Laboratories that work in ultra-high vacuum need to turn shutters and sample holders inside a closed chamber from outside. They need a hand-turned rotary motion feedthrough for a standard port. The user bolts it on, clamps a holder to the inner end of its shaft, pumps down, bakes, and then sets angles by hand for years.

It must turn without end in both directions and move the holder only in rotation. The user reads the angle outside, sets the zero to suit the holder, and can lock a setting. If a mechanism jams in the chamber, the feedthrough must not force it. Parts on the air side must come off for service without venting the chamber. Other instruments sit on neighbouring ports, and the port may face any way.

| Need | Target or limit |
|---|---|
| Quantity | 300 a year |
| Port | CF40 to ISO 3669; copper gasket 48.1 x 36.8 x 2 mm; six M6 x 30 bolts put in from behind |
| Shaft end, for existing holders | 9.98 to 9.99 mm; 50 mm beyond the flange face; clamp screw bears on the first 20 mm |
| Axial shift of the shaft | below 0.5 mm |
| Angle reading | to 1 degree, also under load |
| Torque at the holder | 1.5 N m working; never above 4 N m |
| Load at the shaft tip | 60 N axial with 70 N sideways |
| Force at the grip, no load | below 5 N |
| Lock | holds 1.5 N m |
| Chamber pressure | down to 1e-9 mbar |
| Leak rate | at most 1e-9 Pa m3/s |
| Bake | 120 °C, complete |
| Length behind the flange face | at most 180 mm |
| Room round the port's axis | 110 mm circle |
| Mass | at most 3 kg |

**Design reasoning**

## What the numbers ask for

Two demands pull against each other: endless rotation, and a wall that leaks no more than 1e-9 Pa m3/s after a 120 °C bake. The torque has a floor of 1.5 N m and a ceiling of 4 N m, so the drive must give way between them.

The side load governs the bearings, because the shaft stands out 50 mm and the first bearing can only start behind the flange's mouth.

## Getting rotation through a closed wall

| Choice | Taken | Rejected, and why |
|---|---|---|
| Drive | Magnets through a solid metal wall; slip limits the torque | Sliding elastomer seal: wears and lets gas through. Wobbling bellows: no slip, but it flexes every turn, can end in a leak and needs a separate torque limiter |
| Magnet layout | One ring inside another | Two facing discs: 2.5 N m at 16 mm radius needs 156 N tangentially, with an axial pull of the same order on dry bearings that already carry 60 N |
| Shaft bearings | One on each side of the rotor, 104 mm apart | Both in the neck, 30 mm apart: 70 x 110 / 30 = 257 N on the front one, against 70 x 184 / 104 = 124 N |
| Knife edge | On the can, with a separate bolt ring | One-piece flange: the recess wall stands beside the knife flank and calls for a narrow face-grooving tool |

## Eight poles and a 3.35 mm gap

Eight magnets inside face eight outside, north and south in turn. From the inner magnet face at radius 12.5 outwards come 0.5 mm of space, a 0.5 mm jacket, 0.5 mm of running gap, the 0.8 mm wall, 0.4 mm of running gap, a 0.5 mm liner and 0.15 mm for glue. That makes 3.35 mm.

At the gap's mean radius of 14.2 mm, the pole pitch is 11.1 mm. The field falls as exp(-π x 3.35 / 11.1), to 0.39. Sixteen poles would halve the angle at which the coupling slips, but the field would fall to 0.15. I stay with eight and estimate slip at 2.5 to 3 N m.

The magnets are Sm2Co17, good for 300 °C. A magnetic 430 hub and a mild steel yoke return the field. The inner magnets and their epoxy are sealed under a welded jacket of alloy 625. It is non-magnetic, and its expansion is closer to the 430 hub's than that of 304.

## One piece of steel as the vacuum wall

The can runs from knife edge to blind end without a weld. For a long tube, buckling pressure is 2E/(1 - ν²) x (t/D)³ = 424,000 x (0.8/28.8)³ = 9 MPa, or 90 bar against 1 bar.

The bolt ring is shrunk on the can's 48.35 mm head with 0.05 mm of interference. Its 5.1 mm shoulder pulls the head onto the gasket. The 38 mm neck leaves room for bolts and spanner, and the first large diameter behind the bolts is 41.3 mm away.

## Keeping the shaft in place without grease

The vacuum bearings are open stainless ones with a dry film: 12 x 32 x 10 in front, 10 x 26 x 8 behind. The front one is held between the can's shoulder and a retainer, with 0.05 mm of play; the rear one slides. The can pumps out through both.

Four screws through a cover draw the retainer against a bore circlip. One of them stands between the circlip's lugs, so the circlip cannot close.

At the end of the 9.985 mm section, bending stress is 70 x 69 / 97.7 = 49 MPa, which is modest for 304.

## Knob, scale, drag and lock

The barrel runs on two 30 x 42 x 7 bearings on the can. Their seats are 29.98 mm: in a bake the can outgrows the rings by about 0.016 mm, within the 0.02 mm of nominal play. A ring bored 0.01 mm under size, as its usual tolerance allows, would still bind, so the seats must be turned smaller before release.

A wave spring presses a PTFE ring on the scale ring with 75 N. At a friction of 0.08 and 19.5 mm radius this gives 0.12 N m, which keeps the knob from drifting under light loads. The same spring takes up the barrel's end play.

The scale has 360 ticks, 0.63 mm apart on 72 mm. The zero line is on a collar that turns on the neck once its set screw is slack. An M4 thumb screw in the collar presses on the scale ring's drum.

## Making 300 a year

No die or mould pays at this number, so everything is cut from bar and tube, with round shapes wherever possible.

| Piece | Material | Process and what it asks |
|---|---|---|
| Flange | 304 | turned; recess wall and shoulder in one chucking |
| Can | 304 | turned; knife edge and inner seats in one chucking |
| Cover, retainer | 304 | turned, drilled; retainer threads run through |
| Shaft | 304 | turned, ground between centres |
| Rotor hub | 430 | turned, pockets milled with round ends |
| Rotor jacket | alloy 625 | bored thick, then turned thin |
| Collar, scale ring, knob | 6061-T6 | turned, engraved or hobbed, anodised |
| Barrel | 304 | bored from each end, polished |
| Yoke | S235, nickel plated | turned; magnet seats broached right through |
| Spacer with liner | brass C360 | bored first, then turned thin |
| Drag ring | PTFE | turned from tube |

Magnets, bearings, circlips, pins, screws, shims and wave spring are bought in catalogue sizes.

## Order of assembly

1. Shrink the flange on the can.
2. Bond the inner magnets in the hub, weld the jacket on and leak test it. Pin the rotor to the shaft and press on the bearings.
3. Slide this unit in from the flange end; add retainer, circlip, cover and screws.
4. Fit collar, shims, spring and drag ring from the closed end.
5. Build scale ring, front bearing, yoke, spacer and barrel as one unit. Slide it on, held back against the magnets' pull.
6. Add rear bearing, retaining ring, knob and thumb screw; set zero.

## Check against the brief

| Target | Verdict |
|---|---|
| 300 a year | Not shown: no piece needs a die, but the hours of turning, welding and leak testing are still to be worked out |
| Port and bolts | Met: CF40 sizes; 41.3 mm free for a 34 mm bolt with head |
| Shaft end | Met: 9.985 mm, 50 mm out, 20 mm flat |
| Axial shift | To be tested: 0.05 mm in the seat, plus the bearing's own play |
| Reading to 1 degree | Missed under load: with slip at 2.5 N m, sin 4θ = 1.5/2.5 gives 9 degrees of lag; within 1 degree only to about 0.17 N m |
| 1.5 to 4 N m | To be tested: slip estimated at 2.5 to 3 N m |
| Tip loads | To be tested: sized for 75 and 80 N, where ball pressure is an estimated 1.4 to 1.6 GPa |
| Grip force | To be tested: 0.12 / 0.036 = 3.3 N from the drag ring |
| Lock | To be tested: 500 N x 25 mm x 0.15 = 1.9 N m at the drum; the collar's set screw must hold too |
| 1e-9 mbar and leak rate | To be tested |
| 120 °C bake | To be tested once the barrel bearings' seats are smaller: the grease is rated for 150 °C, the epoxy for 180 °C |
| Length | Met: 163 of 180 mm |
| 110 mm circle | Met: the thumb screw's head stays within 48 mm of the axis, also when a turn slack |
| 3 kg | Met: 2.63 kg |
| Service without venting | Met: the outer rotor slides off the closed can |
| Port facing any way | Met: the spring's 75 N exceed the whole unit's weight, 26 N; the front bearing holds the shaft both ways |

Three more weak spots stay open; the fourth point is a choice:

- After a slip the coupling catches again 90 degrees on, so zero must be checked. The buyer has yet to say if that will do.
- The front bearing works near the limit of a long-lived dry film. That it lasts for years isn't shown: its wear over the buyer's number of turns must be worked out, or a larger bearing fitted.
- The scale has no numerals, only a longer zero tick, so the user counts from there. Numerals must be added to the scale ring.
- The steel barrel weighs 119 cm³ x 7.9 = 0.94 kg. Aluminium would save about 0.6 kg, but steel keeps durable threads for the eight M3 screws.

## Nine degrees between scale and holder

More poles cannot cure this lag: even with slip at the 4 N m ceiling, sin(22 x 1°) = 1.5/4 asks for 22 pole pairs, and across 3.35 mm their field would fall below 0.01. Before release, the magnets in the model that follows must give way to a bellows drive with a torque limiter, whose risk of a leak and twist under load have still to be worked out, unless the buyer accepts 1 degree only up to about 0.17 N m.

design.py (build123d, millimetres) builds the pieces and their assembly, and ends with product, the parts list, where each made piece names the folder of its shop programs. Its other words: bodies: what moves as one, the first standing still; joins: how the copies of a body hold; joints: a tree, each at 0 in the pose drawn; after: joints that move first; holds_by: the pair that keeps a setting, or hand, or load; flexible: thin and springy; stops: copies that meet at the end of a range; couples: gears, screws, belts and cables; order: each copy with the way it comes from, and how far; show: about six seconds of the product at work; stands: false if it is held, hung or bolted down; mounted: what a wall, door or bench holds; comes_out: pulls right out; part_of: the larger machine; yearly: how many are made in a year; spec: the ratings, loads, sizes and flows of such a product.

FILE: design.py
"""Manual magnetic rotary feedthrough on a CF40 flange.

Each piece has its axis along z, its chamber end toward -z and the scale's zero toward +x.
Names ending in _AT are distances behind the flange's face.
Turned outlines run front to back as (diameter, z) or (diameter, z, chamfer).
"""
import math

from build123d import *


EDGE = 0.3  # broken edges
BEVEL = 1  # chamfers that show
SLIP, LOOSE = 0.05, 0.2  # play of a spigot, and of what only lies in a bore
SEAT, FIT, FLOAT, GRIP = 0.01, 0.02, 0.03, 0.005  # bearing fits: H7; G7 or f6, still free in a bake; F7, sliding; k5, tight
M2, M2_CLEAR, M2_PITCH, M2_SINK = 2, 2.4, 0.4, 3.8
M3, M3_CLEAR, M3_CORE, M3_SINK = 3, 3.4, 2.5, 6
M4, M4_PITCH = 4, 0.7
POINT = 140  # drill point

# Bought units. Bearings are bore, outside, width, ball and number of balls.
# The vacuum bearings have no shields, so the can pumps out through them; the full rated loads press their balls with 1.4 to 1.6 GPa.
FRONT_VAC = FRONT_BORE, FRONT_OD, FRONT_W, *_ = 12, 32, 10, 5.95, 7  # 6201
REAR_VAC = REAR_BORE, REAR_OD, REAR_W, *_ = 10, 26, 8, 4.76, 7  # 6000
AIR = AIR_BORE, AIR_OD, AIR_W, *_ = 30, 42, 7, 3, 22  # 6806
AIR_LIP = 38.5  # bore of a shoulder that touches only the outer ring
FRONT_GROOVE, REAR_GROOVE, SHAFT_RING_T, SHAFT_RING_B = 11.4, 9.6, 1, 1.3  # snap rings SW 12 and SW 10
CAN_GROOVE, CAN_RING_T, CAN_RING_B = 29.2, 1.5, 2.3  # snap ring SW 30
CLIP_GROOVE, CLIP_T = 33.7, 1.2  # circlip DIN 472 32
RING_PLAY = 0.1
WAVE_OD, WAVE_ID, WAVE_T, WAVE_H = 41.6, 35, 0.5, 2  # 4 high when free, 75 N as fitted
SHIM_D, SHIM_T = 42, 1
CROSS_PIN_D, CROSS_PIN_L = 3, 20
CAP_SCREW_L, SUNK_SCREW_L, SET_SCREW_L = 12, 12, 3
THUMB_L, THUMB_H, THUMB_TIP_D, THUMB_TIP_L = 12, 9.5, 2.5, 1.5

# Coupling: eight poles, north and south in turn, 3.35 apart through the wall; it slips at an estimated 2.5 to 3 N m
POLES, MAGNET_L, MAGNET_AT = 8, 30, 84
INNER_W, INNER_T, INNER_FLOOR = 6, 3, 9.5  # floor: radius of the magnet's seat
OUTER_W, OUTER_T, OUTER_FLOOR = 12, 5, 20.85
SLOT_PLAY = 0.1
YOKE_L = MAGNET_L + 1  # longer at the back, so that the barrel cannot bear on the brittle magnets
DOWELS, DOWEL_D, DOWEL_L, DOWEL_R, DOWEL_ANGLE = 2, 2, 10, 23, 180 / POLES  # they fix the yoke to the scale ring
DOWEL_DEEP = DOWEL_L / 2 + 0.5

# Flange: CF40 (ISO 3669), for a copper gasket 48.1 x 36.8 x 2 and six M6 bolts.
# As in a rotatable flange the knife edge is on a head of its own, where a turning tool reaches it; the bolt ring is shrunk on
FLANGE_D, FLANGE_T, FLANGE_EDGE = 70, 12.7, 0.6
BOLTS, BOLT_D, BOLT_PCD = 6, 6.7, 58.7
RECESS_D, RECESS_FLOOR = 48.3, 1.2
KNIFE_D, KNIFE_TIP, KNIFE_FLANK, KNIFE_FOOT = 41.9, 0.65, 20, 41.5
LEAK_W, LEAK_DEEP = 1.5, 1  # leak-test grooves
NECK_D = 38
HEAD_D, HEAD_END = RECESS_D + 0.05, 7.6  # H7/t6
RECESS_DEEP = KNIFE_TIP + (HEAD_D - KNIFE_D) / 2 * math.tan(math.radians(KNIFE_FLANK))
FLANGE_OUT = [(FLANGE_D, 0, FLANGE_EDGE), (FLANGE_D, FLANGE_T, FLANGE_EDGE)]
FLANGE_IN = [(RECESS_D, 0), (RECESS_D, HEAD_END), (NECK_D + LOOSE, HEAD_END, 0.5), (NECK_D + LOOSE, FLANGE_T, 0.2)]

# Bearing cover: lies on a ledge in the can's mouth; its screws draw the retainer forward against the bore circlip
COVER_AT, COVER_D, COVER_HOLE = 11, 34, 15
COVER_T = 4
SUNK_SCREWS, SUNK_PCD = 3, 20
LOCK_PCD, LOCK_ANGLE = 26, 150  # the lock screw stands between the circlip's lugs, so that it cannot close
COVER_OUT = [(COVER_D - LOOSE, 0, 0.8), (COVER_D - LOOSE, COVER_T)]
COVER_IN = [(COVER_HOLE, 0), (COVER_HOLE, COVER_T)]

# Bearing retainer: its rim keeps the front bearing's outer ring at the can's shoulder
CLIP_AT, FRONT_VAC_AT, REAR_VAC_AT, CAN_BORE = 18, 25, 130, 28
RETAINER_AT, RETAINER_PLATE, RETAINER_BORE = CLIP_AT + CLIP_T, 4, 16
RETAINER_L = FRONT_VAC_AT - RETAINER_AT - SLIP
RETAINER_OUT = [(FRONT_OD - LOOSE, 0), (FRONT_OD - LOOSE, RETAINER_L, EDGE)]
RETAINER_IN = [(RETAINER_BORE, 0), (RETAINER_BORE, RETAINER_PLATE), (CAN_BORE, RETAINER_PLATE), (CAN_BORE, RETAINER_L)]

# Can: the whole vacuum wall in one piece, from the knife edge to the blind end; its z counts from the flange's face
MOUTH_D, MOUTH_END, THROAT_D, THROAT_END = 40, 5, 35, 8
NECK_END, STEP_D, CAN_D, POCKET_END, BARREL_END, CAN_END = 55, WAVE_ID - LOOSE, 29.6, 142, 150, 154
FRONT_AIR_AT, REAR_AIR_AT = 68, BARREL_END - AIR_W
STEP_END = FRONT_AIR_AT - 0.3  # stops the barrel when it is pushed against the wave spring
CAN_OUT = [(KNIFE_D, KNIFE_TIP), (HEAD_D, RECESS_DEEP), (HEAD_D, HEAD_END, 0.5), (NECK_D, HEAD_END), (NECK_D, NECK_END, EDGE),
           (STEP_D, NECK_END), (STEP_D, STEP_END, BEVEL), (AIR_BORE - FIT, STEP_END), (AIR_BORE - FIT, FRONT_AIR_AT + AIR_W),
           (CAN_D, FRONT_AIR_AT + AIR_W + 1), (CAN_D, REAR_AIR_AT - 2), (AIR_BORE - FIT, REAR_AIR_AT - 1), (AIR_BORE - FIT, CAN_END, BEVEL)]
CAN_IN = [(KNIFE_FOOT, RECESS_FLOOR), (MOUTH_D, RECESS_FLOOR), (MOUTH_D, MOUTH_END), (THROAT_D, MOUTH_END, 0.5), (THROAT_D, THROAT_END),
          (COVER_D, THROAT_END), (COVER_D, COVER_AT + COVER_T), (FRONT_OD + FIT, COVER_AT + COVER_T, 0.2),
          (FRONT_OD + FIT, FRONT_VAC_AT + FRONT_W), (CAN_BORE, FRONT_VAC_AT + FRONT_W, 0.2), (CAN_BORE, REAR_VAC_AT - 0.5),
          (REAR_OD + FLOAT, REAR_VAC_AT + 0.5), (REAR_OD + FLOAT, POCKET_END), (0, POCKET_END), (0, CAN_END)]
CAN_RING_GROOVE = (CAN_GROOVE, BARREL_END - RING_PLAY, BARREL_END + CAN_RING_T)
CAN_CLIP_GROOVE = (CLIP_GROOVE, CLIP_AT, RETAINER_AT + RING_PLAY)

# Shaft: 10 -0.01/-0.02, with a flat for the load's set screw
SHAFT_D, STAND_OUT, FLAT_L, FLAT_R = 9.985, 50, 20, 4
# The hub sits on two short lands of the waist; a second flat vents the relief between them to both ends
SHAFT_L, SHOULDER_D, WAIST_D, RELIEF_D, VENT_R = 191, 16, 12, 11.4, 5.4
JOURNAL_FROM, WAIST_FROM, RELIEF_FROM, RELIEF_TO = 71, 106, 119, 171
SHOULDER_FROM, WAIST_TO = STAND_OUT + FRONT_VAC_AT + FRONT_W, STAND_OUT + REAR_VAC_AT
SHAFT_OUT = [(SHAFT_D, 0, 0.5), (SHAFT_D, JOURNAL_FROM - 2), (FRONT_BORE + GRIP, JOURNAL_FROM), (FRONT_BORE + GRIP, SHOULDER_FROM),
             (SHOULDER_D, SHOULDER_FROM, 0.2), (SHOULDER_D, WAIST_FROM, 0.2), (WAIST_D - FIT, WAIST_FROM), (WAIST_D - FIT, WAIST_TO),
             (REAR_BORE + GRIP, WAIST_TO), (REAR_BORE + GRIP, SHAFT_L, 0.5)]
SHAFT_GROOVES = [(d, z - RING_PLAY / 2, z + SHAFT_RING_T + RING_PLAY / 2)
                 for d, z in ((FRONT_GROOVE, SHOULDER_FROM - FRONT_W - SHAFT_RING_T), (REAR_GROOVE, WAIST_TO + REAR_W))]
SHAFT_RELIEF, VENT_FROM = (RELIEF_D, RELIEF_FROM, RELIEF_TO), WAIST_FROM + 1

# Inner rotor: a magnetic hub with a pocket for each magnet, shut by a welded jacket
JACKET_D, JACKET_BORE, JACKET_L, LAND = 27, 26, 60, 2  # thin weld lands, well away from the magnets
BOSS_D, BOSS_L, CORE_D = 21, 10, 22
HUB_L = BOSS_L + JACKET_L
HUB_AT = MAGNET_AT - (JACKET_L - MAGNET_L) / 2 - BOSS_L
CROSS_PIN_AT = HUB_AT + BOSS_L / 2
POCKET_W = INNER_W + SLOT_PLAY
HUB_OUT = [(BOSS_D, 0, EDGE), (BOSS_D, BOSS_L), (JACKET_BORE - SLIP, BOSS_L), (JACKET_BORE - SLIP, HUB_L)]
HUB_IN = [(WAIST_D, 0, EDGE), (WAIST_D, HUB_L, EDGE)]
HUB_GROOVES = [(CORE_D, BOSS_L + LAND, HUB_L - LAND)]

# Index collar: from its floor the wave spring, between two shims, presses a PTFE drag ring on the scale ring; the can's step centres all four
DIAL_D, DIAL_GAP = 72, 0.8
COLLAR_AT, COLLAR_L, COLLAR_HUB_D, COLLAR_HUB_L = 47, 17.2, 45, 7
SET_SCREW_Z, ZERO_LINE_L = 3.5, 5
SCALE_AT = COLLAR_AT + COLLAR_L + DIAL_GAP
DRAG_T = 4
THUMB_Z, DRUM_D, DRUM_BORE, DRUM_GAP = 13, 50, 43, 0.5  # a thumb screw in the underside clamps a drum on the scale ring
COLLAR_BORE, DRUM_ROOM = NECK_D + 2 * SLIP, DRUM_D + 2 * DRUM_GAP
WAVE_AT = SCALE_AT - DRAG_T - SHIM_T - WAVE_H
COLLAR_LIP, COLLAR_FLOOR = NECK_END - COLLAR_AT, WAVE_AT - SHIM_T - COLLAR_AT
COLLAR_OUT = [(COLLAR_HUB_D, 0, BEVEL), (COLLAR_HUB_D, COLLAR_HUB_L, 0.5), (DIAL_D, COLLAR_HUB_L, BEVEL), (DIAL_D, COLLAR_L, 0.2)]
COLLAR_IN = [(COLLAR_BORE, 0, EDGE), (COLLAR_BORE, COLLAR_LIP), (WAVE_ID, COLLAR_LIP, 0.2), (WAVE_ID, COLLAR_FLOOR),
             (DRUM_ROOM, COLLAR_FLOOR), (DRUM_ROOM, COLLAR_L, EDGE)]

# Scale ring: a tick at each degree, longer at each fifth and tenth
SCALE_L, TICKS, TICK_DEEP, TICK_ANGLE = 11, 360, 0.2, 60
ZERO_TICK = 10
TICK_LENGTHS = [ZERO_TICK] + [6 if k % 10 == 0 else 5 if k % 5 == 0 else 4 for k in range(1, TICKS)]
TICK_HALF = 2 * TICK_DEEP * math.tan(math.radians(TICK_ANGLE / 2))
TICK_VEE = [(DIAL_D / 2 - TICK_DEEP, 0), (DIAL_D / 2 + TICK_DEEP, -TICK_HALF), (DIAL_D / 2 + TICK_DEEP, TICK_HALF)]
YOKE_D, SPIGOT_END, RUB_BORE, RUB_WALL = 50, MAGNET_AT - SCALE_AT, 36, 2
DRUM_L = COLLAR_L + DIAL_GAP - COLLAR_FLOOR - DRUM_GAP
END_SCREWS, END_PCD, END_GRIP, END_TAP, END_DRILL = 4, 57, 7, 6.5, 8.5  # at both ends of the barrel
SCALE_OUT = [(DRUM_D, -DRUM_L, EDGE), (DRUM_D, 0), (DIAL_D, 0, 0.2), (DIAL_D, SCALE_L, EDGE),
             (YOKE_D - SLIP, SCALE_L), (YOKE_D - SLIP, SPIGOT_END, EDGE)]
SCALE_IN = [(DRUM_BORE, -DRUM_L, 0.5), (DRUM_BORE, 0), (RUB_BORE, 0, EDGE), (RUB_BORE, RUB_WALL), (AIR_LIP, RUB_WALL),
            (AIR_LIP, FRONT_AIR_AT - SCALE_AT), (AIR_OD + SEAT, FRONT_AIR_AT - SCALE_AT), (AIR_OD + SEAT, SPIGOT_END, EDGE)]

# Barrel: turns on the can and carries the outer magnets
BARREL_D, BARREL_AT = 64, SCALE_AT + SCALE_L
BARREL_L, YOKE_SEAT = BARREL_END - BARREL_AT, MAGNET_AT + YOKE_L + LOOSE - BARREL_AT
BARREL_OUT = [(BARREL_D, 0, EDGE), (BARREL_D, BARREL_L, 0.5)]
BARREL_IN = [(YOKE_D, 0, 0.5), (YOKE_D, YOKE_SEAT), (AIR_LIP, YOKE_SEAT),
             (AIR_LIP, BARREL_L - AIR_W), (AIR_OD + SEAT, BARREL_L - AIR_W), (AIR_OD + SEAT, BARREL_L, EDGE)]

# Yoke: closes the outer magnets' field
YOKE_OUT = [(YOKE_D - LOOSE, 0, EDGE), (YOKE_D - LOOSE, YOKE_L, 0.5)]
YOKE_IN = [(AIR_LIP, 0), (AIR_LIP, YOKE_L)]

# Spacer: keeps the front barrel bearing in its seat; its thin liner covers the magnets and guides the barrel over the can
SPACER_D, SPACER_AT, SPACER_RECESS = AIR_OD - LOOSE, FRONT_AIR_AT + AIR_W + RING_PLAY, 1
LINER_D, LINER_BORE = 31.4, 30.4  # 0.15 under the magnets, for their tolerance and the epoxy
SPACER_L = MAGNET_AT - SPACER_AT
SPACER_OUT = [(SPACER_D, 0, EDGE), (SPACER_D, SPACER_L), (LINER_D, SPACER_L), (LINER_D, SPACER_L + YOKE_L)]
SPACER_IN = [(AIR_LIP, 0), (AIR_LIP, SPACER_RECESS), (LINER_BORE, SPACER_RECESS, BEVEL), (LINER_BORE, SPACER_L + YOKE_L, 0.2)]

# Knob: straight cut knurl, run-out groove, plain rim
KNOB_AT, KNOB_L, KNURL_END, RIM_FROM, RIM_D, RUN_OUT_D = 139, 24, 16.5, 20, 69.8, 67.8
KNURL_MODULE, KNURL_FLANK = 0.4, 25
KNURLS = round(DIAL_D / KNURL_MODULE) - 2
SKIRT_BORE, SKIRT_L, KNOB_HOLLOW = BARREL_D + 0.2, BARREL_END - KNOB_AT, 16
KNOB_OUT = [(DIAL_D, 0, BEVEL), (DIAL_D, KNURL_END), (RUN_OUT_D, RIM_FROM - BEVEL), (RIM_D, RIM_FROM), (RIM_D, KNOB_L, BEVEL)]
KNOB_IN = [(SKIRT_BORE, 0, EDGE), (SKIRT_BORE, SKIRT_L), (AIR_LIP, SKIRT_L), (AIR_LIP, KNOB_HOLLOW), (0, KNOB_HOLLOW), (0, KNOB_L)]

UP = (Align.CENTER, Align.CENTER, Align.MIN)
DOWN = (Align.CENTER, Align.CENTER, Align.MAX)


def half_section(outside, inside=None, grooves=()):
    """The sketch of a turned piece; grooves are (diameter, from, to)."""
    corners = outside + (inside or [(0, outside[0][1]), (0, outside[-1][1])])[::-1]
    with BuildSketch(Plane.XZ) as half:
        Polygon(*[(d / 2, z) for d, z, *_ in corners], align=None)
        for d, z, size in (corner for corner in corners if len(corner) == 3):
            chamfer(half.vertices().sort_by_distance((d / 2, z, 0))[0], size)
        for d, start, end in grooves:
            with Locations((d / 2, start)):
                Rectangle(d, end - start, align=Align.MIN, mode=Mode.SUBTRACT)
    return half.sketch


def drilled(d, depth):
    """A blind hole with its point, from z = 0 along +z."""
    with BuildPart() as hole:
        revolve(half_section([(d, 0), (d, depth)], [(0, 0), (0, depth + d / 2 / math.tan(math.radians(POINT / 2)))]), Axis.Z)
    return hole.part


def make_flange():
    with BuildPart() as flange:
        revolve(half_section(FLANGE_OUT, FLANGE_IN), Axis.Z)
        with Locations(Rot(180, 0, 0)), PolarLocations(BOLT_PCD / 2, BOLTS, 180 / BOLTS):
            CounterSinkHole(BOLT_D / 2, BOLT_D / 2 + EDGE, counter_sink_angle=90)
        Box(FLANGE_D + 1, LEAK_W, LEAK_DEEP, align=UP, mode=Mode.SUBTRACT)
    return flange.part


def make_can():
    with BuildPart() as can:
        revolve(half_section(CAN_OUT, CAN_IN, [CAN_RING_GROOVE]), Axis.Z)
        with Locations((0, 0, CLIP_AT)):
            Cylinder(CLIP_GROOVE / 2, CLIP_T + RING_PLAY, align=UP, mode=Mode.SUBTRACT)
    return can.part


def make_bearing_cover():
    with BuildPart() as cover:
        revolve(half_section(COVER_OUT, COVER_IN), Axis.Z)
        with Locations(Rot(180, 0, 0)), PolarLocations(SUNK_PCD / 2, SUNK_SCREWS):
            CounterSinkHole(M2_CLEAR / 2, M2_SINK / 2, counter_sink_angle=90)
        with PolarLocations(LOCK_PCD / 2, 1, LOCK_ANGLE):
            Hole(M3_CLEAR / 2)
    return cover.part


def make_bearing_retainer():
    with BuildPart() as retainer:
        revolve(half_section(RETAINER_OUT, RETAINER_IN), Axis.Z)
        with PolarLocations(SUNK_PCD / 2, SUNK_SCREWS):
            Hole(M2 / 2)
        with PolarLocations(LOCK_PCD / 2, 1, LOCK_ANGLE):
            Hole(M3 / 2)
    return retainer.part


def make_shaft():
    with BuildPart() as shaft:
        revolve(half_section(SHAFT_OUT, grooves=[*SHAFT_GROOVES, SHAFT_RELIEF]), Axis.Z)
        for radius, start, end in ((FLAT_R, 0, FLAT_L), (VENT_R, VENT_FROM, SHAFT_L)):
            with Locations((radius, 0, start)):
                Box(SHAFT_D, SHAFT_D, end - start, align=(Align.MIN, Align.CENTER, Align.MIN), mode=Mode.SUBTRACT)
        with Locations(Location((0, 0, STAND_OUT + CROSS_PIN_AT), (0, 90, 0))):
            Hole(CROSS_PIN_D / 2)
    return shaft.part


def make_rotor_hub():
    with BuildPart() as hub:
        revolve(half_section(HUB_OUT, HUB_IN, HUB_GROOVES), Axis.Z)
        seat = Plane((INNER_FLOOR, 0, BOSS_L + JACKET_L / 2), x_dir=(0, 0, 1), z_dir=(1, 0, 0))
        with BuildSketch(*[turn * seat.location for turn in PolarLocations(0, POLES).locations]):
            SlotCenterToCenter(MAGNET_L, POCKET_W)
        extrude(amount=INNER_T, mode=Mode.SUBTRACT)
        with Locations(Location((0, 0, BOSS_L / 2), (0, 90, 0))):
            Hole(CROSS_PIN_D / 2)
    return hub.part


def make_ring(outside, bore, length):
    with BuildPart() as ring:
        Cylinder(outside / 2, length, align=UP)
        Hole(bore / 2)
    return ring.part


def make_rotor_jacket():
    return make_ring(JACKET_D, JACKET_BORE, JACKET_L)


def make_index_collar():
    with BuildPart() as collar:
        revolve(half_section(COLLAR_OUT, COLLAR_IN), Axis.Z)
        with Locations(Location((0, 0, SET_SCREW_Z), (0, 90, 0))):
            Cylinder(M3 / 2, COLLAR_HUB_D, align=UP, mode=Mode.SUBTRACT)
        with Locations(Location((0, 0, THUMB_Z), (0, -90, 0))):
            Cylinder(M4 / 2, DIAL_D, align=UP, mode=Mode.SUBTRACT)
        with BuildSketch(Plane.XY.offset(COLLAR_L)):
            Polygon(*TICK_VEE, align=None)
        extrude(amount=-ZERO_LINE_L, mode=Mode.SUBTRACT)
    return collar.part


def make_drag_ring():
    return make_ring(WAVE_OD, WAVE_ID, DRAG_T)


def make_scale_ring():
    with BuildPart() as ring:
        revolve(half_section(SCALE_OUT, SCALE_IN), Axis.Z)
        with Locations(Rot(180, 0, 0)), PolarLocations(END_PCD / 2, END_SCREWS):
            CounterBoreHole(M3_CLEAR / 2, M3_SINK / 2, SCALE_L - END_GRIP)
        with Locations((0, 0, SPIGOT_END)), PolarLocations(DOWEL_R, DOWELS, DOWEL_ANGLE):
            add(drilled(DOWEL_D, DOWEL_DEEP), rotation=(180, 0, 0), mode=Mode.SUBTRACT)
        for length in set(TICK_LENGTHS):
            with BuildSketch():
                with Locations(*[Rot(0, 0, k * 360 / TICKS) for k in range(TICKS) if TICK_LENGTHS[k] == length]):
                    Polygon(*TICK_VEE, align=None)
            extrude(amount=length, mode=Mode.SUBTRACT)
    return ring.part


def make_barrel():
    with BuildPart() as barrel:
        revolve(half_section(BARREL_OUT, BARREL_IN), Axis.Z)
        with Locations(Location(), Location((0, 0, BARREL_L), (180, 0, 0))), PolarLocations(END_PCD / 2, END_SCREWS):
            add(drilled(M3_CORE, END_DRILL), mode=Mode.SUBTRACT)
            Cylinder(M3 / 2, END_TAP, align=UP, mode=Mode.SUBTRACT)
    return barrel.part


def make_yoke():
    with BuildPart() as yoke:
        revolve(half_section(YOKE_OUT, YOKE_IN), Axis.Z)
        with BuildSketch():
            with PolarLocations(OUTER_FLOOR, POLES):
                Rectangle(OUTER_T, OUTER_W + SLOT_PLAY, align=(Align.MAX, Align.CENTER))
        extrude(amount=YOKE_L, mode=Mode.SUBTRACT)
        with PolarLocations(DOWEL_R, DOWELS, DOWEL_ANGLE):
            add(drilled(DOWEL_D, DOWEL_DEEP), mode=Mode.SUBTRACT)
    return yoke.part


def make_spacer():
    with BuildPart() as spacer:
        revolve(half_section(SPACER_OUT, SPACER_IN), Axis.Z)
    return spacer.part


def make_knob():
    deep, wide = 2.25 * KNURL_MODULE, KNURL_MODULE * (math.pi / 2 + 2 * math.tan(math.radians(KNURL_FLANK)))
    with BuildPart() as knob:
        revolve(half_section(KNOB_OUT, KNOB_IN), Axis.Z)
        with Locations((0, 0, KNOB_L)), PolarLocations(END_PCD / 2, END_SCREWS):
            CounterBoreHole(M3_CLEAR / 2, M3_SINK / 2, KNOB_L - SKIRT_L - END_GRIP)
        with BuildSketch():
            with PolarLocations(DIAL_D / 2, KNURLS):
                Trapezoid(wide, deep, 90 - KNURL_FLANK, rotation=90, align=(Align.CENTER, Align.MIN))
        extrude(amount=RIM_FROM - BEVEL, mode=Mode.SUBTRACT)
    return knob.part


def make_magnet(width, thick):
    with BuildPart() as magnet:
        Box(thick, width, MAGNET_L, align=(Align.MIN, Align.CENTER, Align.MIN))
        chamfer(magnet.edges().filter_by(Axis.Z), 0.2)
    return magnet.part


def make_bearing(bore, od, width, ball, count):
    """Outer ring, inner ring, and the balls in their cage."""
    pitch, rings = (bore + od) / 2, []
    for small, large in ((pitch + 0.6 * ball, od), (bore, pitch - 0.6 * ball)):
        with BuildPart() as ring:
            with BuildSketch(Plane.XZ) as half:
                with Locations((small / 2, 0)):
                    Rectangle((large - small) / 2, width, align=Align.MIN)
                chamfer(half.vertices(), 0.04 * width)
                with Locations((pitch / 2, width / 2)):
                    Circle(ball / 2 + FLOAT, mode=Mode.SUBTRACT)
            revolve(axis=Axis.Z)
        rings.append(ring.part)
    with BuildPart() as balls:
        with BuildSketch(Plane.XZ):
            with Locations((pitch / 2, width / 2 + 0.2 * ball)):
                Rectangle(0.35 * ball, 0.8 * ball)
        revolve(axis=Axis.Z)
        with Locations((0, 0, width / 2)), PolarLocations(pitch / 2, count):
            Sphere(ball / 2)
    return *rings, balls.part


def make_snap_ring(groove, thick, wide):
    with BuildPart() as ring:
        with BuildSketch():
            Circle(groove / 2 + wide)
            Circle(groove / 2, mode=Mode.SUBTRACT)
            Rectangle(groove, wide, align=(Align.MAX, Align.CENTER), mode=Mode.SUBTRACT)
        extrude(amount=thick)
    return ring.part


def make_bore_circlip(wide=3.2, lug=5.4, gap=6.6, eye=2.5):
    radius = (CLIP_GROOVE - lug) / 2
    turn = math.degrees(math.asin((gap + lug) / 2 / radius))
    with BuildPart() as clip:
        with BuildSketch():
            Circle(CLIP_GROOVE / 2)
            with Locations((0.2 * wide, 0)):
                Circle(CLIP_GROOVE / 2 - 0.8 * wide, mode=Mode.SUBTRACT)
            Rectangle(CLIP_GROOVE, gap, align=(Align.MIN, Align.CENTER), mode=Mode.SUBTRACT)
            with PolarLocations(radius, 2, -turn, 4 * turn):
                Circle(eye)
                Circle(eye / 2, mode=Mode.SUBTRACT)
        extrude(amount=CLIP_T)
    return clip.part


def make_wave_spring():
    rise, turns = (WAVE_H - WAVE_T) / 2, [math.radians(a) for a in range(0, 360, 10)]
    rims = [Edge.make_spline([(d / 2 * math.cos(a), d / 2 * math.sin(a), rise + rise * math.cos(3 * a)) for a in turns], periodic=True)
            for d in (WAVE_ID, WAVE_OD)]
    with BuildPart() as spring:
        extrude(Face.make_surface_from_curves(*rims), amount=WAVE_T, dir=(0, 0, 1))
    return spring.part


def make_spring_pin(d, length):
    with BuildPart() as pin:
        Cylinder(d / 2, length)
        chamfer(pin.edges().filter_by(GeomType.CIRCLE), 0.1 * d)
        Hole(0.3 * d)
        Box(0.12 * d, d, length, align=(Align.CENTER, Align.MAX, Align.CENTER), mode=Mode.SUBTRACT)
    return pin.part


def make_cap_screw(head_d=5.5, head_h=3, key=2.5):
    with BuildPart() as screw:
        revolve(half_section([(M3, -CAP_SCREW_L, EDGE), (M3, 0), (head_d, 0), (head_d, head_h, EDGE)]), Axis.Z)
        with BuildSketch(Plane.XY.offset(head_h)):
            RegularPolygon(key / 2, 6, major_radius=False)
        extrude(amount=-1.6, mode=Mode.SUBTRACT)
    return screw.part


def make_sunk_screw():
    with BuildPart() as screw:
        revolve(half_section([(M2, -SUNK_SCREW_L, 0.2), (M2, (M2 - M2_SINK) / 2), (M2_SINK, 0)]), Axis.Z)
        with PolarLocations(0, 2, angular_range=180):
            Box(1.9, 0.5, 0.7, align=DOWN, mode=Mode.SUBTRACT)
    return screw.part


def make_thumb_screw(head_d=16, head_h=3.5, collar_d=8, grooves=46):
    with BuildPart() as screw:
        revolve(half_section([(M4, THUMB_TIP_L - THUMB_L, 0.4), (M4, 0), (collar_d, 0), (collar_d, THUMB_H - head_h),
                              (head_d, THUMB_H - head_h, 0.5), (head_d, THUMB_H, 0.5)]), Axis.Z)
        with Locations((0, 0, THUMB_H)), PolarLocations(head_d / 2, grooves):
            Box(0.6, 0.6, head_h, rotation=(0, 0, 45), align=DOWN, mode=Mode.SUBTRACT)
    return screw.part


def make_set_screw(key=1.5):
    with BuildPart() as screw:
        revolve(half_section([(M3, -SET_SCREW_L, 0.4), (M3, 0)]), Axis.Z)
        with BuildSketch():
            RegularPolygon(key / 2, 6, major_radius=False)
        extrude(amount=-1.5, mode=Mode.SUBTRACT)
    return screw.part


AXIS_HEIGHT = DRUM_D / 2 + THUMB_L + THUMB_H


def at(behind, angle=0, radius=0):
    """A place so far behind the flange's face, so many degrees from the top and so far from the axis."""
    return Plane((0, behind, AXIS_HEIGHT), x_dir=(0, 0, 1), z_dir=(0, 1, 0)).location * Rot(0, 0, angle) * Pos(radius, 0, 0)


def around(behind, radius, count, start=0):
    return [at(behind, start + k * 360 / count, radius) for k in range(count)]


if __name__ == "__main__":
    front_outer, front_inner, front_balls = make_bearing(*FRONT_VAC)
    rear_outer, rear_inner, rear_balls = make_bearing(*REAR_VAC)
    air_outer, air_inner, air_balls = make_bearing(*AIR)
    air_places = [at(FRONT_AIR_AT), at(REAR_AIR_AT)]
    inner_magnet, outer_magnet = make_magnet(INNER_W, INNER_T), make_magnet(OUTER_W, OUTER_T)
    shim, dowel = make_ring(SHIM_D, WAVE_ID, SHIM_T), make_spring_pin(DOWEL_D, DOWEL_L)
    cap_screw, sunk_screw = make_cap_screw(), make_sunk_screw()
    head_first, radial = Rot(180, 0, 0), Rot(0, 90, 0)
    on_drum = at(COLLAR_AT + THUMB_Z, 180, DRUM_D / 2) * radial
    assembly = Compound(children=[
        at(0) * make_flange(),  # Flange-1
        at(0) * make_can(),  # Can-1
        at(COVER_AT) * make_bearing_cover(),  # Bearing cover-1
        at(CLIP_AT, LOCK_ANGLE) * make_bore_circlip(),  # Bore circlip-1
        at(RETAINER_AT) * make_bearing_retainer(),  # Bearing retainer-1
        *[place * head_first * sunk_screw for place in around(COVER_AT, SUNK_PCD / 2, SUNK_SCREWS)],  # Retainer screw
        at(COVER_AT, LOCK_ANGLE, LOCK_PCD / 2) * head_first * cap_screw,  # Lock screw-1
        at(FRONT_VAC_AT) * front_outer,  # Vacuum bearing outer ring-1
        at(FRONT_VAC_AT) * front_inner,  # Vacuum bearing inner ring-1
        at(FRONT_VAC_AT) * front_balls,  # Vacuum bearing balls-1
        at(REAR_VAC_AT) * rear_outer,  # Rear vacuum bearing outer ring-1
        at(REAR_VAC_AT) * rear_inner,  # Rear vacuum bearing inner ring-1
        at(REAR_VAC_AT) * rear_balls,  # Rear vacuum bearing balls-1
        at(-STAND_OUT) * make_shaft(),  # Shaft-1
        at(FRONT_VAC_AT - SHAFT_RING_T) * make_snap_ring(FRONT_GROOVE, SHAFT_RING_T, SHAFT_RING_B),  # Shaft circlip-1
        at(REAR_VAC_AT + REAR_W) * make_snap_ring(REAR_GROOVE, SHAFT_RING_T, SHAFT_RING_B),  # Rear shaft circlip-1
        at(HUB_AT) * make_rotor_hub(),  # Rotor hub-1
        *[place * inner_magnet for place in around(MAGNET_AT, INNER_FLOOR, POLES)],  # Inner magnet
        at(HUB_AT + BOSS_L) * make_rotor_jacket(),  # Rotor jacket-1
        at(CROSS_PIN_AT) * radial * make_spring_pin(CROSS_PIN_D, CROSS_PIN_L),  # Cross pin-1
        at(COLLAR_AT) * make_index_collar(),  # Index collar-1
        at(COLLAR_AT + SET_SCREW_Z, 0, NECK_D / 2 + SET_SCREW_L) * radial * make_set_screw(),  # Set screw-1
        on_drum * Pos(0, 0, THUMB_L) * make_thumb_screw(),  # Thumb screw-1
        on_drum * Cylinder(THUMB_TIP_D / 2, THUMB_TIP_L, align=UP),  # Thumb screw tip-1
        *[at(behind) * shim for behind in (WAVE_AT - SHIM_T, WAVE_AT + WAVE_H)],  # Shim ring
        at(WAVE_AT) * make_wave_spring(),  # Wave spring-1
        at(SCALE_AT - DRAG_T) * make_drag_ring(),  # Drag ring-1
        at(SCALE_AT) * make_scale_ring(),  # Scale ring-1
        *[place * head_first * cap_screw for place in around(BARREL_AT - END_GRIP, END_PCD / 2, END_SCREWS)],  # Scale screw
        *[place * air_outer for place in air_places],  # Barrel bearing outer ring
        *[place * air_inner for place in air_places],  # Barrel bearing inner ring
        *[place * air_balls for place in air_places],  # Barrel bearing balls
        at(BARREL_AT) * make_barrel(),  # Barrel-1
        at(SPACER_AT) * make_spacer(),  # Spacer-1
        at(MAGNET_AT) * make_yoke(),  # Yoke-1
        *[place * dowel for place in around(MAGNET_AT, DOWEL_R, DOWELS, DOWEL_ANGLE)],  # Yoke dowel
        *[place * outer_magnet for place in around(MAGNET_AT, OUTER_FLOOR - OUTER_T, POLES)],  # Outer magnet
        at(BARREL_END) * make_snap_ring(CAN_GROOVE, CAN_RING_T, CAN_RING_B),  # Can circlip-1
        at(KNOB_AT) * make_knob(),  # Knob-1
        *[place * cap_screw for place in around(BARREL_END + END_GRIP, END_PCD / 2, END_SCREWS)],  # Knob screw
    ])


def copies(name, count):
    return [f"{name}-{k + 1}" for k in range(count)]


def bearing(name, k):
    return [f"{name} {part}-{k}" for part in ("outer ring", "inner ring", "balls")]


def made(name, material, finish):
    return {name: {"folder": name.lower().replace(" ", "_"), "material": material, "finish": finish}}


def put(names, way, travel):
    return {"put": names, "from": way, "travel": travel}


STAINLESS, ALUMINIUM, GREY = "stainless steel 304", "aluminium 6061-T6", "#8b9693 anodised aluminium"
DRY = {"material": "stainless steel 440C", "finish": "blackened steel"}
FRONT_BEARING = {"bought": "vacuum ball bearing 6201 C3, open, 12 x 32 x 10, stainless, MoS2 dry film", **DRY}
REAR_BEARING = {"bought": "vacuum ball bearing 6000 C3, open, 10 x 26 x 8, stainless, MoS2 dry film", **DRY}
# On the air side, packed with grease for 150 C
AIR_BEARING = {"bought": "thin section bearing 30 x 42 x 7, radial, 2.9 kN", "material": "bearing steel", "finish": "ground steel"}
SPRINGY = {"material": "stainless spring steel 301", "finish": "stainless", "flexible": True}  # drawn as fitted, not at their free size
THUMB_SCREW = "knurled thumb screw M4 x 12 with brass tip, head 16 x 9.5"
SMCO = {"material": "magnet SmCo", "finish": "nickel"}
A2 = {"material": STAINLESS, "finish": "stainless"}
SILVERED = {"material": STAINLESS, "finish": "silver plated"}  # bare threads would gall in vacuum
FRONT, BACK, TOP, BELOW = [0, -1, 0], [0, 1, 0], [0, 0, 1], [0, 0, -1]
CENTRE, TIP = [0, 0, AXIS_HEIGHT], [0, -STAND_OUT, AXIS_HEIGHT]
INNER_MAGNETS, OUTER_MAGNETS = copies("Inner magnet", POLES), copies("Outer magnet", POLES)
OUTWARD = [place.x_axis.direction for place in around(0, 0, POLES)]
CAGES = [("front shaft cage", "Vacuum bearing balls-1", "housing", FRONT_VAC_AT),
         ("rear shaft cage", "Rear vacuum bearing balls-1", "housing", REAR_VAC_AT),
         ("front barrel cage", "Barrel bearing balls-1", "outer rotor", FRONT_AIR_AT),
         ("rear barrel cage", "Barrel bearing balls-2", "outer rotor", REAR_AIR_AT)]

product = {
    "name": "Magnetic rotary feedthrough, CF40",
    "yearly": 300,
    "pieces": {
        **made("Flange", STAINLESS, "stainless"),
        **made("Can", STAINLESS, "stainless"),  # remelted bar, free of stringers that would leak
        **made("Bearing cover", STAINLESS, "stainless"),
        **made("Bearing retainer", STAINLESS, "stainless"),
        **made("Shaft", STAINLESS, "stainless"),
        **made("Rotor hub", "stainless steel 430", "stainless"),
        **made("Rotor jacket", "nickel alloy 625", "stainless"),  # non-magnetic, and grows with the 430 hub in a bake
        **made("Index collar", ALUMINIUM, GREY),
        **made("Drag ring", "PTFE", "white plastic"),
        **made("Scale ring", ALUMINIUM, GREY),
        **made("Barrel", STAINLESS, "polished stainless"),
        **made("Spacer", "brass C360", "brass"),  # on the air side; it slides over the can without scoring it
        **made("Yoke", "mild steel S235", "nickel"),
        **made("Knob", ALUMINIUM, GREY),
        "Inner magnet": {"bought": "block magnet Sm2Co17 30 x 6 x 3, magnetised through 3, 300 C", **SMCO, "grams": 4.5},
        "Outer magnet": {"bought": "block magnet Sm2Co17 30 x 12 x 5, magnetised through 5, 300 C", **SMCO, "grams": 15},
        "Vacuum bearing outer ring": {**FRONT_BEARING, "grams": 19},
        "Vacuum bearing inner ring": {**FRONT_BEARING, "grams": 10},
        "Vacuum bearing balls": {**FRONT_BEARING, "grams": 8},
        "Rear vacuum bearing outer ring": {**REAR_BEARING, "grams": 10},
        "Rear vacuum bearing inner ring": {**REAR_BEARING, "grams": 5},
        "Rear vacuum bearing balls": {**REAR_BEARING, "grams": 4},
        "Barrel bearing outer ring": {**AIR_BEARING, "grams": 12},
        "Barrel bearing inner ring": {**AIR_BEARING, "grams": 10.2},
        "Barrel bearing balls": {**AIR_BEARING, "material": "steel balls in a brass cage", "finish": "brass", "grams": 2.8},
        "Shaft circlip": {"bought": "shaft circlip without lugs SW 12 x 1, stainless, groove 11.4 x 1.1", **SPRINGY, "grams": 0.4},
        "Rear shaft circlip": {"bought": "shaft circlip without lugs SW 10 x 1, stainless, groove 9.6 x 1.1", **SPRINGY, "grams": 0.3},
        "Can circlip": {"bought": "shaft circlip without lugs SW 30 x 1.5, stainless, groove 29.2 x 1.6", **SPRINGY, "grams": 2.6},
        "Bore circlip": {"bought": "bore circlip DIN 472 32 x 1.2, stainless, groove 33.7 x 1.3", **SPRINGY, "grams": 2.3},
        "Cross pin": {"bought": "slotted spring pin ISO 8752 3 x 20, stainless", **SPRINGY, "grams": 0.7},
        "Yoke dowel": {"bought": "slotted spring pin ISO 8752 2 x 10, stainless", **SPRINGY, "grams": 0.15},
        "Wave spring": {"bought": "wave spring washer for bearing 6004, 41.6 x 35 x 0.5, 75 N", "material": "spring steel",
                        "finish": "bright steel", "grams": 1.6, "flexible": True},
        "Shim ring": {"bought": "shim ring 35 x 42 x 1, stainless", **A2, "grams": 3.3},
        "Thumb screw": {"bought": THUMB_SCREW, "material": "stainless steel 303", "finish": "stainless", "grams": 8.6,
                        "threads": [{"male": True, "d": M4, "pitch": M4_PITCH, "from": [0, 0, 0], "to": [0, 0, THUMB_TIP_L - THUMB_L]}]},
        "Thumb screw tip": {"bought": THUMB_SCREW, "material": "brass", "finish": "brass", "grams": 0.06},
        "Retainer screw": {"bought": "countersunk screw ISO 7046 M2 x 12, cross recess, A2, silver plated", **SILVERED, "grams": 0.3,
                           "threads": [{"male": True, "d": M2, "pitch": M2_PITCH, "from": [0, 0, -1.2], "to": [0, 0, -SUNK_SCREW_L]}]},
        "Lock screw": {"bought": "ISO4762 M3x12", **SILVERED},
        "Scale screw": {"bought": "ISO4762 M3x12", **A2},
        "Knob screw": {"bought": "ISO4762 M3x12", **A2},
        "Set screw": {"bought": "ISO4026 M3x3", **A2},
    },
    "bodies": {
        "housing": ["Flange-1"],
        "outer rotor": ["Knob-1", "Barrel-1", "Scale ring-1", "Spacer-1", "Yoke-1", *copies("Yoke dowel", DOWELS), *OUTER_MAGNETS,
                        *copies("Knob screw", END_SCREWS), *copies("Scale screw", END_SCREWS), *copies("Barrel bearing outer ring", 2)],
        "inner rotor": ["Shaft-1", "Rotor hub-1", "Rotor jacket-1", "Cross pin-1", *INNER_MAGNETS, "Shaft circlip-1", "Rear shaft circlip-1",
                        "Vacuum bearing inner ring-1", "Rear vacuum bearing inner ring-1"],
        "thumb screw": ["Thumb screw-1", "Thumb screw tip-1"],
        **{name: [balls] for name, balls, _, _ in CAGES},
    },
    "joins": [
        ["Can-1", "Flange-1", "press"],  # the ring goes on at 200 C; in use the bolts draw its shoulder against the head
        ["Rotor jacket-1", "Rotor hub-1", "weld"],  # pulsed laser, all round at both ends; then soaked in helium and leak tested
        ["Cross pin-1", "Rotor hub-1", "press"],
        ["Cross pin-1", "Shaft-1", "press"],
        ["Vacuum bearing inner ring-1", "Shaft-1", "press"],
        ["Rear vacuum bearing inner ring-1", "Shaft-1", "press"],
        *[[dowel, piece, "press"] for dowel in copies("Yoke dowel", DOWELS) for piece in ("Yoke-1", "Scale ring-1")],
        ["Spacer-1", "Yoke-1", "glue"],  # toughened epoxy for 180 C, as under the magnets; its films are not drawn
        *[[magnet, "Yoke-1", "glue"] for magnet in OUTER_MAGNETS],
        *[[magnet, "Rotor hub-1", "glue"] for magnet in INNER_MAGNETS],  # sealed from the vacuum by the jacket
    ],
    "joints": [
        {"name": "lock", "type": "screw", "on": "housing", "moves": "thumb screw", "at": [0, COLLAR_AT + THUMB_Z, THUMB_H], "axis": TOP,
         "pitch": M4_PITCH, "range": [-14 * 360, 0], "comes_out": True},
        {"name": "knob", "type": "hinge", "on": "housing", "moves": "outer rotor", "at": [0, FRONT_AIR_AT, AXIS_HEIGHT], "axis": BACK,
         "after": {"lock": -360}, "holds_by": ["Thumb screw tip-1", "Scale ring-1"]},
        {"name": "shaft", "type": "hinge", "on": "housing", "moves": "inner rotor", "at": [0, FRONT_VAC_AT, AXIS_HEIGHT], "axis": BACK},
        *[{"name": name, "type": "hinge", "on": on, "moves": name, "at": [0, behind, AXIS_HEIGHT], "axis": BACK} for name, _, on, behind in CAGES],
    ],
    "stops": [{"joint": "lock", "at": 0, "between": ["Thumb screw tip-1", "Scale ring-1"]}],
    # Each outer magnet draws the unlike inner one after it, through the can's wall, without teeth or touch.
    "couples": [{"follows": "shaft", "drive": "knob", "ratio": 1, "between": ["Inner magnet-1", "Outer magnet-1"]}],
    "order": [
        {"put": ["Can-1"]},
        put(["Flange-1"], BACK, 160),
        {"group": "magnet rotor", "steps": [
            {"put": ["Rotor hub-1"]},
            *[put([magnet], list(way), 10) for magnet, way in zip(INNER_MAGNETS, OUTWARD)],
            put(["Rotor jacket-1"], BACK, 60)]},
        {"group": "spindle", "steps": [
            {"put": ["Shaft-1"]},
            put(["@magnet rotor"], BACK, 90),
            put(["Cross pin-1"], TOP, 30),
            put(bearing("Rear vacuum bearing", 1), BACK, 20),  # both bearings are pressed on by their inner rings
            put(["Rear shaft circlip-1"], BACK, 20),
            put(bearing("Vacuum bearing", 1), FRONT, 90),
            put(["Shaft circlip-1"], FRONT, 80)]},
        put(["@spindle"], FRONT, 150),
        put(["Bearing retainer-1"], FRONT, 80),
        put(["Bore circlip-1"], FRONT, 80),
        put(["Bearing cover-1"], FRONT, 80),
        put(copies("Retainer screw", SUNK_SCREWS), FRONT, 80),
        put(["Lock screw-1"], FRONT, 80),
        put(["Index collar-1"], BACK, 120),
        put(["Set screw-1"], TOP, 25),
        *[put([name], BACK, 110) for name in ("Shim ring-1", "Wave spring-1", "Shim ring-2", "Drag ring-1")],
        {"group": "magnet ring", "steps": [
            {"put": ["Yoke-1"]},  # stands on its front face, on a plate that sets the magnets flush; each is laid in from the bore
            *[{"put": [magnet], "path": [list(-OUTER_W * way), [0, 40, 0]]} for magnet, way in zip(OUTER_MAGNETS, OUTWARD)],
            put(["Spacer-1"], FRONT, 40),
            put(copies("Yoke dowel", DOWELS), FRONT, 20)]},
        {"group": "drive", "steps": [
            {"put": ["Scale ring-1"]},
            put(bearing("Barrel bearing", 1), BACK, 20),
            put(["@magnet ring"], BACK, 20),
            put(["Barrel-1"], BACK, 60),  # turns freely on the yoke until its holes meet the screws
            put(copies("Scale screw", END_SCREWS), FRONT, 30)]},  # with thread locker
        put(["@drive"], BACK, 100),  # zero tick in line with the shaft's flat; held back against the magnets' pull
        put(bearing("Barrel bearing", 2), BACK, 20),
        put(["Can circlip-1"], BACK, 15),
        put(["Knob-1"], BACK, 30),
        put(copies("Knob screw", END_SCREWS), BACK, 25),  # with thread locker
        put(["Thumb screw-1", "Thumb screw tip-1"], BELOW, 15),
    ],
    "show": [{"move": {"lock": -360}, "seconds": 0.8}, {"move": {"knob": 90}, "seconds": 1.5}, {"move": {"knob": 360}, "seconds": 3},
             {"move": {"lock": 0}, "seconds": 0.8}],
    "stands": False,
    "mounted": ["Flange-1"],
    "part_of": "vacuum chamber",
    "spec": {
        "mates": [["Flange-1", "CF40 flange", CENTRE, FRONT], ["Shaft-1", "shaft 10 with flat", TIP, FRONT]],
        "vacuum": ["Can-1", "Bearing cover-1", "Bearing retainer-1", "Shaft-1", "Rotor hub-1", "Rotor jacket-1", "Cross pin-1", "Lock screw-1",
                   *copies("Retainer screw", SUNK_SCREWS), "Bore circlip-1", "Shaft circlip-1", "Rear shaft circlip-1",
                   *bearing("Vacuum bearing", 1), *bearing("Rear vacuum bearing", 1)],
        "mbar": 1e-9, "bar": 1, "bake_c": 120, "range_c": [5, 60], "rpm": 60, "grams": 2630,
        "size": [DIAL_D, STAND_OUT + KNOB_AT + KNOB_L, AXIS_HEIGHT + DIAL_D / 2],
        "work": [{"drive": "knob", "by": "hand", "out": "shaft", "travel": 360, "newtons": 1500}],  # N mm of working torque; it turns without end
        "loads": [{"on": "Shaft-1", "newtons": 75, "way": BACK, "at": TIP},
                  {"on": "Shaft-1", "newtons": 80, "way": BELOW, "at": TIP},
                  {"joint": "shaft", "newton_metres": 3}],
    },
}
